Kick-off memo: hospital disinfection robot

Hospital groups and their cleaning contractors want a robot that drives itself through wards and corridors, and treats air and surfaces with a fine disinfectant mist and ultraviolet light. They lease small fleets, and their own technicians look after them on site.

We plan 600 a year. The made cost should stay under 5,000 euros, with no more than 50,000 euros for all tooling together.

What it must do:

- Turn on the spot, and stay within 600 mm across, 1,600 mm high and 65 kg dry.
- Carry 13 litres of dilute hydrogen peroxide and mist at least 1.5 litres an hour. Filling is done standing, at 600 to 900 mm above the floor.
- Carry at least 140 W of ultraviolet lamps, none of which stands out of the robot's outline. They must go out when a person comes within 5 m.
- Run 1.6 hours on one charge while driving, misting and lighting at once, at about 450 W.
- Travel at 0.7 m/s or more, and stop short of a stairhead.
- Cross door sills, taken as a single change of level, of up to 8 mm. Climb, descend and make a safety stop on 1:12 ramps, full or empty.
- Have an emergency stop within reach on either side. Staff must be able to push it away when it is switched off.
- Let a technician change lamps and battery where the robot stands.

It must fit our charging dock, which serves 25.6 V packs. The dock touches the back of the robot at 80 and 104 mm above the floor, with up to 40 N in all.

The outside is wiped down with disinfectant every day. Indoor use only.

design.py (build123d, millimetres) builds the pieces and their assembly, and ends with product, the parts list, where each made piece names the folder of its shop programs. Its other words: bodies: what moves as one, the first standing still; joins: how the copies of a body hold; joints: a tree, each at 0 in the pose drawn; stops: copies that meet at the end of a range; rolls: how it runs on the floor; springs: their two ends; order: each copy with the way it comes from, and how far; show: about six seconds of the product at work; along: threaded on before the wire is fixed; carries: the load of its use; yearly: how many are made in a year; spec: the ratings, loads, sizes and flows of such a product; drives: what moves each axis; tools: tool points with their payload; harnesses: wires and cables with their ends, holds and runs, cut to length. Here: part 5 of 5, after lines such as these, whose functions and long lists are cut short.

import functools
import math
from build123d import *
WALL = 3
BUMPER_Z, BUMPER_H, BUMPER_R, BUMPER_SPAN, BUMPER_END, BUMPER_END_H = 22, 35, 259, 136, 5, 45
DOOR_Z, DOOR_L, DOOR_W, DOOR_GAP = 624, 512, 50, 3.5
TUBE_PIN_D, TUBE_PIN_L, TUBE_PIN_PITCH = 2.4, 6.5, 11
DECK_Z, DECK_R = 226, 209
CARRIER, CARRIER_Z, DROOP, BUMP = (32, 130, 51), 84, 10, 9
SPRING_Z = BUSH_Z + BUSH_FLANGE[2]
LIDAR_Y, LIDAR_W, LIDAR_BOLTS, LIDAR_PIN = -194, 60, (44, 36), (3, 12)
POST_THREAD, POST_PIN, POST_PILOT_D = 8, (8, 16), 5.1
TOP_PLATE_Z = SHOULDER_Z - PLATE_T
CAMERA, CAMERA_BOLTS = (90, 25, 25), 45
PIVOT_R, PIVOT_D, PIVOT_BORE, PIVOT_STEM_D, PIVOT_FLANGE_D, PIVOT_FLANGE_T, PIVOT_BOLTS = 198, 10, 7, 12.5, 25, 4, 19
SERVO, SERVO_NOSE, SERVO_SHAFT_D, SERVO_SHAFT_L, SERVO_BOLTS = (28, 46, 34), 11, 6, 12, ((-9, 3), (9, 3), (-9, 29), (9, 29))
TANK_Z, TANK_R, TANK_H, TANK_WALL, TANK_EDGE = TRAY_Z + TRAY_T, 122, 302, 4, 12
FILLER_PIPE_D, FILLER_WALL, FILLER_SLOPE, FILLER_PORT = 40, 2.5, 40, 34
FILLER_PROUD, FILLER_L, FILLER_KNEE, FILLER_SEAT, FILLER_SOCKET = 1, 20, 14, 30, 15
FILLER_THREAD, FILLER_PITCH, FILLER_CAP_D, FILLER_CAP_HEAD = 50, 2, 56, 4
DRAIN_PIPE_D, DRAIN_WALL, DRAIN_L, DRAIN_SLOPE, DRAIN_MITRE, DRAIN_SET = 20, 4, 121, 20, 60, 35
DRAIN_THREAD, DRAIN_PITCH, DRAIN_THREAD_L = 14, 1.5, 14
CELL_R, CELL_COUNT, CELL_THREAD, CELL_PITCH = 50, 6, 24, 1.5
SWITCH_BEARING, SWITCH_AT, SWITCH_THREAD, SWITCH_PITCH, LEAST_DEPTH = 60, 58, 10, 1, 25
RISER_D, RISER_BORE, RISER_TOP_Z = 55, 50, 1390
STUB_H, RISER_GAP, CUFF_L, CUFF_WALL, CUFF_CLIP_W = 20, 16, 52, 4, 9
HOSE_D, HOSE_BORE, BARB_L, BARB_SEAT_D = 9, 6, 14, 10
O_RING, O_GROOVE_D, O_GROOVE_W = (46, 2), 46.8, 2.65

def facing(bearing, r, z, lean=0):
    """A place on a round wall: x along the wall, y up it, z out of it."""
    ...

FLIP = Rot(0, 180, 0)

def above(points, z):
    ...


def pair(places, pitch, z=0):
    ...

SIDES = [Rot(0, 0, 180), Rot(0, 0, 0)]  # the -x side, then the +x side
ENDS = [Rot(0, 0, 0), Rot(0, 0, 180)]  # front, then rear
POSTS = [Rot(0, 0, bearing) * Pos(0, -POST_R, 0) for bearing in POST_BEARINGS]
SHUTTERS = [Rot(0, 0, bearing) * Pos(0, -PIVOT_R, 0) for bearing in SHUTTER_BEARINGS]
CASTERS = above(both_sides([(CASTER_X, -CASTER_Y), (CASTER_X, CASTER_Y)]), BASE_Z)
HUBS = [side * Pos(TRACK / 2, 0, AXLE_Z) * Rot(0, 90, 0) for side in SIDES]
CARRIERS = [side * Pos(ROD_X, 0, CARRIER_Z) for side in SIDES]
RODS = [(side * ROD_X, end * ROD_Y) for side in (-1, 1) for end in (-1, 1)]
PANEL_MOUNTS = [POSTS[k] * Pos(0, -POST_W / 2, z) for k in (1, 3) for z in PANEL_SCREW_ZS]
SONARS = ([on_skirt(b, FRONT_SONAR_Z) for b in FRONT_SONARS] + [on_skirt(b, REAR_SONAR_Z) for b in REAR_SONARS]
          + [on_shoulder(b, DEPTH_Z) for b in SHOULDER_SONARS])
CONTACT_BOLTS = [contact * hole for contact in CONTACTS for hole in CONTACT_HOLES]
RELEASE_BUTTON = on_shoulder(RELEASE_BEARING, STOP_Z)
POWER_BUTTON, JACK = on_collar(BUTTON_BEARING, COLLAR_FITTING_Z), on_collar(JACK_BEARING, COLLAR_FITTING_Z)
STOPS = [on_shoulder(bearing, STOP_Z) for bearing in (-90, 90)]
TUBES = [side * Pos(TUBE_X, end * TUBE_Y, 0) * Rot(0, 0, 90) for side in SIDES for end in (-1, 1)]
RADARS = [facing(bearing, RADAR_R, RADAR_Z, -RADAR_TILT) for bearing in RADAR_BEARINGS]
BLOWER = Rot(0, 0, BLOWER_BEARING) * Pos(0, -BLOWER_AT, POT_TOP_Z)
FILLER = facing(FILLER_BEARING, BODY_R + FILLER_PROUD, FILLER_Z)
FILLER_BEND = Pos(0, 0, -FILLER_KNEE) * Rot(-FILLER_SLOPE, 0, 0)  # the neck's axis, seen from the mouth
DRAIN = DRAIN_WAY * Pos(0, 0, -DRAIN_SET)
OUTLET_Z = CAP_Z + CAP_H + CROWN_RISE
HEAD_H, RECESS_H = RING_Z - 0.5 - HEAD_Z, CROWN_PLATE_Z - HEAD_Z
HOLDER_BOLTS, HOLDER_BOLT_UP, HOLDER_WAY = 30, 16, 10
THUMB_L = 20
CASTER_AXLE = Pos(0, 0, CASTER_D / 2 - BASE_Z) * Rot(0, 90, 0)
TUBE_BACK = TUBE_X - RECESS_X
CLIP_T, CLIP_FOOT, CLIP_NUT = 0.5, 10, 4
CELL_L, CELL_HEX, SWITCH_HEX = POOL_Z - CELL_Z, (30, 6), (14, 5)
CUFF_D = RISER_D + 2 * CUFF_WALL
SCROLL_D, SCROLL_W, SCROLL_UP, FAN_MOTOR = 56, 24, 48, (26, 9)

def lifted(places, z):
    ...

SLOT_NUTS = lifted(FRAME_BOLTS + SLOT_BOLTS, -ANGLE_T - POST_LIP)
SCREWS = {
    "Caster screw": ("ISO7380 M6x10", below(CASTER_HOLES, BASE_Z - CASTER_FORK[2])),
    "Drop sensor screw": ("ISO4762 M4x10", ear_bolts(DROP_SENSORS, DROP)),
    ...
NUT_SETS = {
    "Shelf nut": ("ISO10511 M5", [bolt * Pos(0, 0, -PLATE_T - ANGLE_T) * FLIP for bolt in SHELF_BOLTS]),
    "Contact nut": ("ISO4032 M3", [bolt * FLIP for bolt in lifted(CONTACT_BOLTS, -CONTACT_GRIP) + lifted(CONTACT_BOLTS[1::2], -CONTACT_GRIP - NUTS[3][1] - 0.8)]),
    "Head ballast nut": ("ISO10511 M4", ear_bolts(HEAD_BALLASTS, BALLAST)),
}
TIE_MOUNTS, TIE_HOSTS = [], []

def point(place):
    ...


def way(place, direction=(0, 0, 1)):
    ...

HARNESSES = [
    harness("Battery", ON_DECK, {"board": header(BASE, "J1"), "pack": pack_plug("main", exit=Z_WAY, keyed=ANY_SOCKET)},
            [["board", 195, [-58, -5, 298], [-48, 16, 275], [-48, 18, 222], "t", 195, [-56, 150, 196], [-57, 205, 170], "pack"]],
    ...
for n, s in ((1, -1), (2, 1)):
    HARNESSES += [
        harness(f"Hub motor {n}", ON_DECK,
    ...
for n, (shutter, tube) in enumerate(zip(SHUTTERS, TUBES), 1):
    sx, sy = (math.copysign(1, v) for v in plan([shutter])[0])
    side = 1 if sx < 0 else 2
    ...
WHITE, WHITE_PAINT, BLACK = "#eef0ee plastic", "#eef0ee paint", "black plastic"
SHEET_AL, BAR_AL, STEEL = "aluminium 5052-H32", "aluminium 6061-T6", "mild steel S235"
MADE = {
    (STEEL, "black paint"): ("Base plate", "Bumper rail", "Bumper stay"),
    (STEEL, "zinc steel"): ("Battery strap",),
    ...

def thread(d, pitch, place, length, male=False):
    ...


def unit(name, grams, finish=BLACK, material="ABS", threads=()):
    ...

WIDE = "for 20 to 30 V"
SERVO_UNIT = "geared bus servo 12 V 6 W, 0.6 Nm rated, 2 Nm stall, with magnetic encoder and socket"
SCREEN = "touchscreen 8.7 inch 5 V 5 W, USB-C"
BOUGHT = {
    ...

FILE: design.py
    "Filler mouth": unit(f"flush tank filler M50x2 with a {FILLER_SLOPE} degree weld socket for {FILLER_PIPE_D} mm pipe", 35, WHITE, "HDPE",
                         [thread(FILLER_THREAD, FILLER_PITCH, Pos(0, 0, -FILLER_CAP_HEAD), FILLER_KNEE + 3 - FILLER_CAP_HEAD)]),
    "Filler cap": unit("flush screw cap M50x2 for a tank filler, with FKM seal", 14, "#2a62b8 plastic", "PP",
                       [thread(FILLER_THREAD, FILLER_PITCH, Pos(0, 0, -FILLER_CAP_HEAD), FILLER_KNEE - FILLER_CAP_HEAD, True)]),
    "Drain cock": unit("self-sealing push-pull hose coupling M14x1.5, FKM seals", 8, "white plastic", "PP", [thread(DRAIN_THREAD, DRAIN_PITCH, Pos(), DRAIN_THREAD_L, True)]),
    "Riser cuff": unit(f"straight silicone hose coupler {RISER_D} x {CUFF_D}, cut to {CUFF_L}", 46, "blue rubber", "silicone"),
    "Cuff clip": unit("worm-drive hose clip 50 to 70 mm", 20, "stainless steel", "stainless steel 304"),
    "Vent grommet": unit("sealing grommet 12 mm, FKM", 2, "black rubber", "rubber FKM"),
    "Overflow grommet": unit("sealing grommet 20 mm, FKM", 3, "black rubber", "rubber FKM"),
    "Tank grommet": unit("sealing grommet 10 mm, FKM", 2, "black rubber", "rubber FKM"),
    "Level probe": unit("ultrasonic level sensor 5 V with 3.3 V output, 20 to 400 mm, PTFE face, with socket", 22, "white plastic", "PTFE"),
    "Transducer": unit("ultrasonic mist transducer 1.7 MHz, 20 mm coated disc, with FKM seal", 22, "stainless steel", "stainless steel 316",
                       [thread(CELL_THREAD, CELL_PITCH, FLIP, CELL_L, True)]),
    "Level switch": unit("optical level switch 5 V, with FKM seal", 6, "clear", "PPSU", [thread(SWITCH_THREAD, SWITCH_PITCH, FLIP, CELL_L, True)]),
    "Pump": unit(f"self-priming metering pump 24 V 6 W {WIDE}, 200 ml a minute, with strainer, push-fit inlet and socket", 160, BLACK, "PP"),
    "Feed hose": {**unit("hose 6 x 9, FKM", 12, "black rubber", "rubber FKM"), "tube": HOSE_D},
    "Hose clip": unit("spring band hose clip 9 mm", 1, "stainless steel", "stainless steel 304"),
    "Blower": unit(f"radial fan 24 V 8 W {WIDE}, with inlet filter, flange seal, speed signal and socket", 120, BLACK, "PBT-GF30"),
    "Lamp holder": unit("G10q lamp holder", 22, "white plastic", "PBT-GF30 V0", [thread(3, 0.5, place, 9) for place in pair([FLIP], PIVOT_BOLTS)]),
    "Lamp cup": unit("end cup for a T5 tube", 18, "white plastic", "PBT-GF30 V0", [thread(3, 0.5, place, 9) for place in pair([FLIP], PIVOT_BOLTS)]),
    "Body lamp": unit("UV-C tube GPH436T5L/4P 21 W", 55, "#cfd2f2 plastic", "glass"),
    "Head lamp": unit("UV-C twin tube 2G11 18 W", 65, "#cfd2f2 plastic", "glass"),
    "Head lamp holder": unit("2G11 lamp holder", 22, "white plastic", "PBT-GF30 V0",
                             [thread(3, 0.5, place, 9) for place in pair([facing(180, TUBE_BACK, HOLDER_BOLT_UP)], HOLDER_BOLTS)]),
    "Lamp clip": {**unit("spring clip for a twin tube", 4, "dark grey paint", "stainless spring steel 301", [thread(3, 0.5, facing(180, TUBE_BACK, 0), CLIP_NUT)]),
                  "flexible": True},
    "Servo": unit(SERVO_UNIT, 70, BLACK, "PA6-GF30", [thread(3, 0.5, place, 7) for place in above(SERVO_BOLTS, SERVO[2])]),
    "Servo shaft": unit(SERVO_UNIT, 10, "steel", "steel C45"),
    "Speaker": unit("boxed loudspeaker 8 ohm 2 W", 45),
    "Depth camera": unit("stereo depth camera 5 V 2 W, USB-C", 75, "aluminium", BAR_AL,
                         [thread(3, 0.5, place, 6) for place in pair([facing(180, 0, 0)], CAMERA_BOLTS)]),
    "Ceiling camera": unit("upward depth camera module 5 V 1 W, USB", 20),
    "Cap camera": unit("barrel camera module 5 V 1 W, USB", 10),
    "Microphone": unit("electret microphone in a boot", 2),
    "Screen": unit(SCREEN, 330),
    "Screen panel": unit(SCREEN, 110, "#19d7f5 plastic", "glass"),
    "LED strip": unit(f"adhesive constant-current LED strip, green, 24 V 5 W {WIDE}, with an end socket", 22, "white plastic", "PET"),
    "Tie mount": unit("adhesive cable tie mount 16 x 16", 0.7, "white plastic", "PA6"),
    "O ring": {"bought": f"ORING {O_RING[0]}x{O_RING[1]}", "material": "rubber FKM"},
    **{name: {"bought": "ISO2338 {}x{}".format(*size), "material": "stainless steel 304"} for name, size in (("Lidar pin", LIDAR_PIN), ("Post pin", POST_PIN))},
}
PIECES = {
    **{name: {"folder": name.lower().replace(" ", "_"), "material": material, "finish": finish} for (material, finish), names in MADE.items() for name in names},
    **BOUGHT,
    **{name: {"bought": standard, "material": "brass C360" if name.startswith("Contact") else "stainless steel 304"}
       for name, (standard, _) in {**SCREWS, **NUT_SETS}.items()},
}


def copies(name, numbers=1):
    return [f"{name}-{n}" for n in ([numbers] if isinstance(numbers, int) else numbers)]


def span(first, last):
    return range(first, last + 1)


def twin(n):
    return span(2 * n - 1, 2 * n)


def quad(n):
    return span(4 * n - 3, 4 * n)


def joined(name, numbers, other, how):
    return [[copy, other, how] for copy in copies(name, numbers)]


FOUR = span(1, 4)
SMALL, LARGE = "Small cable grommet", "Large cable grommet"
GROMMETS = {"Deck-1": [(SMALL, span(1, 7))], "Top plate-1": [(LARGE, (1, 2))], "Neck plate-1": [(LARGE, (3, 4))],
            "Crown plate-1": [(SMALL, 8), (LARGE, 5)]}
# ABS, ASA and acrylic are solvent-cemented; sensors, screen, doors, pads and bumper edges are bonded with acrylic tape or sealant;
# PP and HDPE are hot-gas welded; steel is MIG welded.
JOINS = [
    *joined("Lidar pin", (1, 2), "Base plate-1", "press"), *joined("Post pin", FOUR, "Deck-1", "press"),
    *[join for n in FOUR for join in joined("Buffer", (n, n + 4), f"Guide rod-{n}", "press")],
    *[join for n in (1, 2) for join in joined("Bumper stay", span(3 * n - 2, 3 * n), f"Bumper rail-{n}", "weld")],
    *[[f"Bumper edge-{n}", f"Bumper rail-{n}", "glue"] for n in (1, 2)],
    *[join for n, shell in enumerate(("Front skirt-1", "Rear skirt-1", "Shoulder ring-1"), 1) for join in joined("Sonar", twin(n), shell, "glue")],
    ["Floor sensor-1", "Front skirt-1", "glue"], ["Collar floor-1", "Collar-1", "glue"], *joined("Collar post", FOUR, "Collar floor-1", "glue"),
    ["Notch cover-1", "Collar floor-1", "glue"], ["Status lamp-1", "Collar floor-1", "glue"], ["Neck seal-1", "Neck plate-1", "glue"],
    *joined("Slot post", (1, 2), "Front skirt-1", "glue"), *joined("Skirt post", (1, 2), "Front skirt-1", "glue"),
    *joined("Skirt post", span(3, 6), "Rear skirt-1", "glue"), *[[f"Battery pad-{n}", f"Battery strap-{n}", "glue"] for n in (1, 2)],
    *joined("Glide strip", (1, 2), "Base plate-1", "glue"), *[[f"Contact screw-{2 * n}", f"Charging contact-{n}", "solder"] for n in (1, 2)],
    *[join for host, sets in GROMMETS.items() for name, numbers in sets for join in joined(name, numbers, host, "snap")],
    *joined("Pivot bush", FOUR, "Tank shelf-1", "press"), *joined("Base grommet", FOUR, "Base plate-1", "press"), *joined("Hatch ledge", (1, 2), "Rear skirt-1", "glue"),
    ["Tank grommet-1", "Tank-1", "press"], *joined("Overflow grommet", (1, 2), "Tank-1", "press"), ["Level probe-1", "Overflow grommet-2", "press"],
    ["Tank outlet-1", "Tank-1", "weld"], ["Filler neck-1", "Tank-1", "weld"], ["Filler mouth-1", "Filler neck-1", "weld"],
    ["Vent grommet-1", "Tank-1", "press"], ["Vent pipe-1", "Vent grommet-1", "press"], ["Downpipe-1", "Drip tray-1", "weld"],
    ["Dip tube-1", "Pump-1", "press"],  # the pump's inlet is a push-fit coupling with grab ring and O-ring
    ["Chamber wall-1", "Chamber floor-1", "weld"], ["Overflow pipe-1", "Chamber floor-1", "weld"],
    ["Chamber top-1", "Chamber wall-1", "weld"], ["Lid stub-1", "Chamber lid-1", "weld"], ["Feed nipple-1", "Chamber lid-1", "weld"],
    ["Riser flange-1", "Riser-1", "weld"], ["Riser socket-1", "Riser-1", "weld"],
    ["Riser cuff-1", "Lid stub-1", "press"], ["Riser cuff-1", "Riser-1", "press"], *joined("Cuff clip", (1, 2), "Riser cuff-1", "clamp"),
    ["Feed hose-1", "Pump-1", "press"], ["Feed hose-1", "Feed nipple-1", "press"], *joined("Hose clip", (1, 2), "Feed hose-1", "clamp"),
    *[[f"Shutter door-{n}", f"Shutter reflector-{n}", "glue"] for n in FOUR],
    *[[f"{lamp}-{n}", f"{holder}-{n}", "press"] for n in FOUR
      for lamp, holder in (("Body lamp", "Lamp holder"), ("Head lamp", "Head lamp holder"))],  # sprung contacts grip the four pins
    ["Level window-1", "Rear panel-1", "glue"],
    *joined("Shoulder lug", FOUR, "Shoulder ring-1", "glue"), *[[f"{name}-1", "Shoulder ring-1", "glue"] for name in ("Grip", "Depth window", "Ceiling camera")],
    *[[f"Tie mount-{n}", host, "glue"] for n, host in enumerate(TIE_HOSTS, 1)],
    *[[f"Head lamp-{n}", f"Lamp clip-{n}", "clamp"] for n in FOUR],
    *joined("Head lug", FOUR, "Head front-1", "glue"), *joined("Head lug", span(5, 8), "Head back-1", "glue"),
    ["Screen surround-1", "Head front-1", "glue"], ["Screen-1", "Screen surround-1", "glue"], ["Microphone-1", "Head front-1", "glue"],
    ["Light ring-1", "Cap-1", "glue"], ["Strip carrier-1", "Cap-1", "glue"], ["LED strip-1", "Strip carrier-1", "glue"], *joined("Cap post", FOUR, "Cap-1", "glue"),
    ["Cap camera-1", "Cap-1", "glue"], ["O ring-1", "Mist outlet-1", "press"], ["O ring-1", "Riser socket-1", "press"],
]

HANDS = {1: "right", 2: "left"}  # the robot's own sides: it faces -y
BODIES, JOINTS, STOP_PAIRS, SPRINGS, DRIVES = {"frame": ["Base plate-1"]}, [], [], [], []
for n, hand in HANDS.items():
    BODIES[f"{hand} carrier"] = [f"Wheel carrier-{n}", f"Axle clamp-{n}", f"Hub stator-{n}", *copies("Guide bush", twin(n)), *copies("Axle screw", twin(n)),
                                 *copies("Bush screw", quad(n))]
    BODIES[f"{hand} wheel"] = [f"Hub wheel-{n}"]
    JOINTS += [{"name": f"{hand} suspension", "type": "slide", "on": "frame", "moves": f"{hand} carrier", "at": point(CARRIERS[n - 1]),
                "axis": [0, 0, 1], "range": [-DROOP, BUMP]},
               {"name": f"{hand} wheel", "type": "hinge", "on": f"{hand} carrier", "moves": f"{hand} wheel", "at": point(HUBS[n - 1]), "axis": [1, 0, 0]}]
    STOP_PAIRS += [{"joint": f"{hand} suspension", "at": -DROOP, "between": [f"Guide bush-{2 * n}", f"Buffer-{2 * n}"]},
                   {"joint": f"{hand} suspension", "at": BUMP, "between": [f"Guide bush-{2 * n}", f"Buffer-{2 * n + 4}"]}]
    SPRINGS += [{"copy": f"Wheel spring-{k}", "from": [f"{hand} carrier", [*RODS[k - 1], SPRING_Z]], "to": ["frame", [*RODS[k - 1], DECK_Z]]} for k in twin(n)]
    DRIVES.append({"joint": f"{hand} wheel", "by": [f"Hub stator-{n}", f"Hub wheel-{n}"], "rated": 5, "peak": 12, "speed": 540, "brake": True})
for n, caster in enumerate(CASTERS, 1):
    BODIES[f"caster wheel {n}"] = [f"Caster wheel-{n}"]
    JOINTS.append({"name": f"caster wheel {n}", "type": "hinge", "on": "frame", "moves": f"caster wheel {n}", "at": point(caster * CASTER_AXLE), "axis": [1, 0, 0]})
for n, shutter in enumerate(lifted(SHUTTERS, DOOR_Z), 1):
    BODIES[f"shutter {n}"] = [*[f"{name}-{n}" for name in ("Shutter reflector", "Shutter door", "Shutter pivot", "Shutter coupling", "Body lamp",
                                                            "Lamp holder", "Lamp cup", "Servo shaft", "Set screw")],
                              *copies("Pivot screw", twin(n)), *copies("Coupling screw", twin(n))]
    JOINTS.append({"name": f"shutter {n}", "type": "hinge", "on": "frame", "moves": f"shutter {n}", "at": point(shutter), "axis": [0, 0, 1], "range": [0, 180]})
    DRIVES.append({"joint": f"shutter {n}", "by": [f"Servo-{n}", f"Servo shaft-{n}"], "rated": 0.6, "peak": 2, "speed": 90, "brake": False})

# ---- Order of assembly
TOP, UNDER, FRONT, BACK = [0, 0, 1], [0, 0, -1], [0, -1, 0], [0, 1, 0]
INSIDE = (0, 0, -1)


def put(name, numbers=1, side=TOP, travel=60):
    return {"put": [name] if name.startswith("@") else copies(name, numbers), "from": side, "travel": travel}


def start(*names):
    return {"put": list(names)}


def group(name, *steps):
    return {"group": name, "steps": [step for item in steps for step in (item if isinstance(item, list) else [item])]}


def each(name, places, numbers, direction=(0, 0, 1), travel=30):
    """Steps that bring copies in along a direction of their own; those that come the same way share a step."""
    ways = {}
    for n in numbers:
        ways.setdefault(tuple(way(places[n - 1], direction)), []).append(n)
    return [put(name, together, list(side), travel) for side, together in ways.items()]


def drive(name, numbers=None, clear=2):
    size, places = {**SCREWS, **NUT_SETS}[name]
    length = float(size.split("x")[1]) if name in SCREWS else 8
    return each(name, places, numbers or span(1, len(places)), travel=length + clear)


def slot_nuts(numbers):
    """They slide down from the top of the post, lowest first, and stay on their sprung balls."""
    return [put("Slot nut", n, travel=round(TOP_PLATE_Z + 12 - SLOT_NUTS[n - 1].position.Z)) for n in numbers]


def shelf_nuts(numbers):
    """They come in beside the post, and go up onto their screws."""
    return [{"put": copies("Shelf nut", n), "path": [[0, 0, -12], way(post, (0, -90, 0))]} for n, post in zip(numbers, POSTS)]


def saddles(host):
    return each("Tie mount", TIE_MOUNTS, [n for n, on in enumerate(TIE_HOSTS, 1) if on == host], travel=12)


def grommets(host):
    return [put(name, numbers, travel=12) for name, numbers in GROMMETS[host]]


def strap(n):
    return [group(f"strap {n}", start(f"Battery strap-{n}"), put("Battery pad", n, UNDER, 100)), put(f"@strap {n}")]


def contact(n):
    """The screw that carries the current is soldered into its strip first."""
    return [group(f"contact {n}", start(f"Charging contact-{n}"), drive("Contact screw", [2 * n])),
            put(f"@contact {n}", side=way(CONTACT_BOLTS[2 * n - 1])), *drive("Contact screw", [2 * n - 1])]


def wheel_unit(n):
    return [group(f"hub {n}", start(f"Hub stator-{n}", f"Hub wheel-{n}")),
            group(f"drive {n}", start(f"Wheel carrier-{n}"), put("Guide bush", twin(n)), drive("Bush screw", quad(n)), put(f"@hub {n}", side=UNDER),
                  put("Axle clamp", n, UNDER), drive("Axle screw", twin(n))), put(f"@drive {n}", travel=120)]


def bumper(n):
    out, stays = way(ENDS[n - 1], FRONT), span(3 * n - 2, 3 * n)
    return [group(f"bumper {n}", start(f"Bumper rail-{n}"), put("Bumper stay", stays), put("Bumper edge", n, out)),
            put(f"@bumper {n}", side=UNDER), *drive("Stay screw", span(6 * n - 5, 6 * n))]


def shutter_unit(n):
    return [group(f"lamp {n}", start(f"Body lamp-{n}"), put("Lamp holder", n, UNDER), put("Lamp cup", n)),
            group(f"shutter {n}", start(f"Shutter reflector-{n}"), put(f"@lamp {n}", side=way(SHUTTERS[n - 1], BACK)),
                  put("Shutter pivot", n, UNDER), drive("Pivot screw", twin(n)), put("Shutter coupling", n), drive("Coupling screw", twin(n))),
            {"put": [f"@shutter {n}"], "path": [[0, 0, 15], way(SHUTTERS[n - 1], (0, -80, 0))]},
            group(f"servo {n}", start(f"Servo-{n}", f"Servo shaft-{n}"), put("Servo plate", n), drive("Servo screw", quad(n))),
            put(f"@servo {n}"), *drive("Servo plate screw", twin(n)), *drive("Set screw", [n])]


def lamp_side(n):
    out, inward = way(SIDES[n - 1], (1, 0, 0)), way(SIDES[n - 1], (-1, 0, 0))
    return [group(f"lamp side {n}", start(f"Head reflector-{n}"), put("Head ballast", n, inward), drive("Head ballast screw", twin(n)),
                  drive("Head ballast nut", twin(n)), put("Head lamp holder", twin(n), out), drive("Holder screw", quad(n)),
                  put("Lamp clip", twin(n), out), drive("Clip screw", twin(n))),
            put(f"@lamp side {n}"), {"put": copies("Reflector screw", twin(n)), "path": [[0, 0, 30], [50 * v for v in inward], [0, 0, RECESS_H]]}]


def radar_unit(n):
    return [group(f"radar {n}", start(f"Radar bracket-{n}"), put("Presence radar", n, way(RADARS[n - 1])), drive("Radar back screw", twin(n))), put(f"@radar {n}")]


ORDER = group(
    "robot", start("Base plate-1"), saddles("Base plate-1"),
    put("Lidar pin", (1, 2)), put("Lidar"), drive("Lidar screw"), put("Base grommet", FOUR, travel=20),
    [{"put": [f"Caster fork-{n}", f"Caster wheel-{n}"], "from": UNDER, "travel": 60} for n in FOUR], drive("Caster screw"),
    put("Drop sensor", FOUR, UNDER), drive("Drop sensor screw"),
    put("Deck pillar", FOUR), drive("Base screw", span(5, 8)), put("Glide strip", (1, 2)), strap(1), strap(2), drive("Strap screw"),
    put("Buffer", FOUR), wheel_unit(1), wheel_unit(2),
    [step for n in FOUR for step in (group(f"rod {n}", start(f"Guide rod-{n}"), put("Buffer", n + 4, travel=90)), put(f"@rod {n}", travel=80))],
    drive("Base screw", FOUR), put("Stop sleeve", FOUR, travel=90), put("Wheel spring", FOUR, travel=110),
    group("collar", start("Collar-1"), put("Power button", side=way(POWER_BUTTON)), put("Power button nut", side=way(POWER_BUTTON, INSIDE)),
          put("Charge jack", side=way(JACK)), put("Charge jack nut", side=way(JACK, INSIDE)),
          put("Collar floor", side=UNDER), put("Collar post", FOUR), put("Notch cover", side=UNDER), put("Status lamp", side=UNDER)),
    group("deck", start("Deck-1"), grommets("Deck-1"), put("Post pin", FOUR), put("Post", FOUR), drive("Post screw", FOUR),
          saddles("Deck-1"), saddles("Post-1"), saddles("Post-2"), saddles("Post-3"), put("@collar", side=UNDER), drive("Collar screw")),
    put("@deck", travel=90), drive("Deck screw"),
    put("Board standoff", span(1, 5)), put("Base board"), drive("Board screw", span(1, 5)),
    put("Wheel driver"), put("Safety relay"), drive("Deck unit screw"),
    slot_nuts(FOUR), put("Angle", FOUR), drive("Frame screw", FOUR),
    group("tank shelf", start("Tank shelf-1"), saddles("Tank shelf-1"), put("Pivot bush", FOUR), put("Body ballast", (1, 2), UNDER), drive("Ballast screw")),
    put("@tank shelf", travel=640), drive("Shelf screw", FOUR), shelf_nuts(FOUR),
    group("tray", start("Drip tray-1"), put("Downpipe", side=UNDER)), put("@tray", travel=920),
    slot_nuts(span(9, 12)), put("Angle", span(9, 12)), drive("Frame screw", span(9, 12)),
    group("filler", start("Filler neck-1"), put("Filler mouth", side=way(FILLER * FILLER_BEND))),
    group("tank", start("Tank-1"), put("Tank outlet", side=way(DRAIN), travel=DRAIN_L), put("@filler"), put("Drain cock", side=way(DRAIN)),
          put("Tank grommet"), put("Overflow grommet", (1, 2)), put("Vent grommet"), put("Vent pipe"), put("Level probe"), put("Filler cap", side=way(FILLER))),
    put("@tank", travel=630), slot_nuts((19, 20)), put("Tank strap", travel=300), drive("Slot screw", (1, 2)), saddles("Tank strap-1"),
    slot_nuts(span(5, 8)), put("Angle", span(5, 8)), drive("Frame screw", span(5, 8)),
    group("mist shelf", start("Mist shelf-1"), saddles("Mist shelf-1"), put("Lid pillar", FOUR), drive("Lid pillar screw"),
          put("Transducer driver", side=UNDER), drive("Generator screw")),
    put("@mist shelf", travel=270), drive("Shelf screw", span(5, 8)), shelf_nuts(span(5, 8)),
    group("pump", start("Pump-1"), put("Dip tube", side=UNDER)), put("@pump", travel=380), drive("Pump screw"),
    group("chamber", start("Chamber floor-1"), put("Overflow pipe", side=UNDER), put("Chamber wall"), put("Chamber top"), put("Blower"), drive("Blower screw"),
          put("Transducer", span(1, CELL_COUNT), UNDER, CELL_L + 2), put("Level switch", side=UNDER)),
    put("@chamber", travel=600),
    group("lid", start("Chamber lid-1"), put("Feed nipple"), put("Lid stub")), put("Lid gasket"), put("@lid"), put("Lid screw", FOUR),
    put("Riser cuff"), put("Cuff clip", 1), put("Cuff clip", 2),
    group("hose", start("Feed hose-1"), put("Hose clip", (1, 2), UNDER, 20)), put("@hose"),
    slot_nuts((*span(13, 18), 21, 22)), each("Panel mount", PANEL_MOUNTS, span(1, 6), FRONT), drive("Frame screw", span(13, 18)),
    put("Speaker", side=FRONT), drive("Slot screw", (3, 4)),
    group("top plate", start("Top plate-1"), grommets("Top plate-1"), saddles("Top plate-1"),
          put("Board standoff", span(6, 10), UNDER), put("Body board", side=UNDER), drive("Board screw", span(6, 10)),
          put("Neck spacer", span(1, 6)), drive("Neck screw", span(1, 6))),
    put("@top plate"), drive("Post screw", span(5, 8)),
    group("riser", start("Riser-1"), put("Riser flange", side=UNDER, travel=90), put("Riser socket")), put("@riser", travel=90), drive("Riser screw"),
    *[shutter_unit(n) for n in FOUR],
    put("Camera bracket"), drive("Bracket screw"), put("Depth camera", side=FRONT), drive("Camera screw"),

    group("shoulder", start("Shoulder ring-1"), put("Shoulder lug", FOUR, UNDER), put("Grip", side=BACK), put("Depth window", side=FRONT),
          put("Ceiling camera", side=UNDER), each("Sonar", SONARS, (5, 6), INSIDE), each("Stop button", STOPS, (1, 2), travel=50),
          each("Stop button nut", STOPS, (1, 2), INSIDE, 50),
          put("Release button", side=way(RELEASE_BUTTON)), put("Release button nut", side=way(RELEASE_BUTTON, INSIDE))),
    put("@shoulder", travel=440), drive("Shoulder screw"),
    group("neck plate", start("Neck plate-1"), grommets("Neck plate-1"), put("Neck seal", side=UNDER)), put("@neck plate", travel=390),
    drive("Neck screw", span(7, 12)), put("Computer"), drive("Computer screw"), lamp_side(1), lamp_side(2),
    group("crown plate", start("Crown plate-1"), grommets("Crown plate-1"), saddles("Crown plate-1")), put("@crown plate", travel=120),
    drive("Reflector screw", span(5, 8)), *[radar_unit(n) for n in FOUR], drive("Radar screw"),
    group("strip", start("Strip carrier-1"), put("LED strip", side=UNDER)),
    group("cap", start("Cap-1"), put("Cap post", FOUR, UNDER), put("@strip", side=UNDER), put("Cap camera", side=FRONT), put("Light ring", side=UNDER)),
    put("@cap", travel=110), drive("Cap screw"),
    group("outlet", start("Mist outlet-1"), put("O ring", side=UNDER)), put("@outlet"),
    group("face", start("Head front-1"), put("Screen surround", side=BACK), put("Head lug", FOUR, BACK), put("Microphone", side=BACK),
          {"put": ["Screen-1", "Screen panel-1"], "from": FRONT, "travel": 80}),
    put("@face", side=FRONT, travel=180), drive("Wing screw", FOUR),
    group("head back", start("Head back-1"), put("Head lug", span(5, 8), FRONT)), put("@head back", side=BACK, travel=180), drive("Wing screw", span(5, 8)),
    [{"put": copies("Head lamp", n), "path": [[0, 0, TUBE_PIN_L + 1.5], way(tube, (0, -60, 0))]} for n, tube in enumerate(TUBES, 1)],
    put("Front panel", side=FRONT, travel=250), drive("Panel screw", span(1, 6)),
    group("rear panel", start("Rear panel-1"), put("Level window", side=FRONT)), put("@rear panel", side=BACK, travel=250), drive("Panel screw", span(7, 12)),
    # Each door is set in its opening with shims and bonded there; later a panel draws off over shutters that stand open.
    each("Shutter door", SHUTTERS, FOUR, FRONT),
    group("front skirt", start("Front skirt-1"), put("Skirt post", (1, 2), UNDER), put("Slot post", (1, 2), UNDER),
          each("Sonar", SONARS, (1, 2), INSIDE), put("Floor sensor", side=BACK)),
    put("@front skirt", side=FRONT, travel=260), drive("Skirt screw", FOUR),
    group("rear skirt", start("Rear skirt-1"), each("Sonar", SONARS, (3, 4), INSIDE), put("Skirt post", span(3, 6), UNDER), put("Hatch ledge", (1, 2), FRONT)),
    put("@rear skirt", side=BACK, travel=260), drive("Skirt screw", span(5, 8)), bumper(1), bumper(2),
    # The pack goes in last, over the bumper, as it is changed in service.
    put("Battery", side=BACK, travel=340), put("Battery stop", side=BACK, travel=70),
    {"put": copies("Battery stop screw", (1, 2)), "path": [[0, 0, THUMB_L + 2], [0, 60, 0]]},
    group("hatch", start("Battery hatch-1"), saddles("Battery hatch-1"), contact(1), contact(2), drive("Contact nut", FOUR), drive("Contact nut", (5, 6))),
    put("@hatch", side=BACK), drive("Hatch screw"),
)["steps"]

OPEN, SHUT = ({f"shutter {n}": angle for n in FOUR} for angle in (180, 0))

product = {
    "name": "Hospital disinfection robot",
    "yearly": 600,
    "pieces": PIECES,
    "bodies": BODIES,
    "joins": JOINS,
    "joints": JOINTS,
    "stops": STOP_PAIRS,
    "springs": SPRINGS,
    "drives": DRIVES,
    "rolls": {"along": FRONT, "wheels": [[f"{hand} wheel", f"Hub wheel-{n}"] for n, hand in HANDS.items()] + [[f"caster wheel {n}", f"Caster wheel-{n}"] for n in FOUR]},
    "tools": [{"on": "Tank-1", "at": [0, 0, TANK_Z + TANK_H / 2], "payload_kg": 13}],
    "carries": [{"on": ["Tank-1"], "newtons": 130}],
    "harnesses": HARNESSES,
    "order": ORDER,
    "show": [{"move": {"roll": 500}, "seconds": 1.5}, {"move": OPEN, "seconds": 2}, {"light": True, "seconds": 0.5},
             {"move": {"roll": 900}, "seconds": 1.5}, {"move": SHUT, "seconds": 2}],
    "spec": {"grams": 55000, "size": [None, 2 * BUMPER_R, OUTLET_Z + WALL], "volts": 25.6, "watts": 450, "run_hours": 1.6,
             "flows": [{"of": "air", "bar": 0.005, "in": point(BLOWER * Pos(0, SCROLL_W / 4, SCROLL_UP)), "out": [0, 0, OUTLET_Z - 5], "bore": 15}]},
}
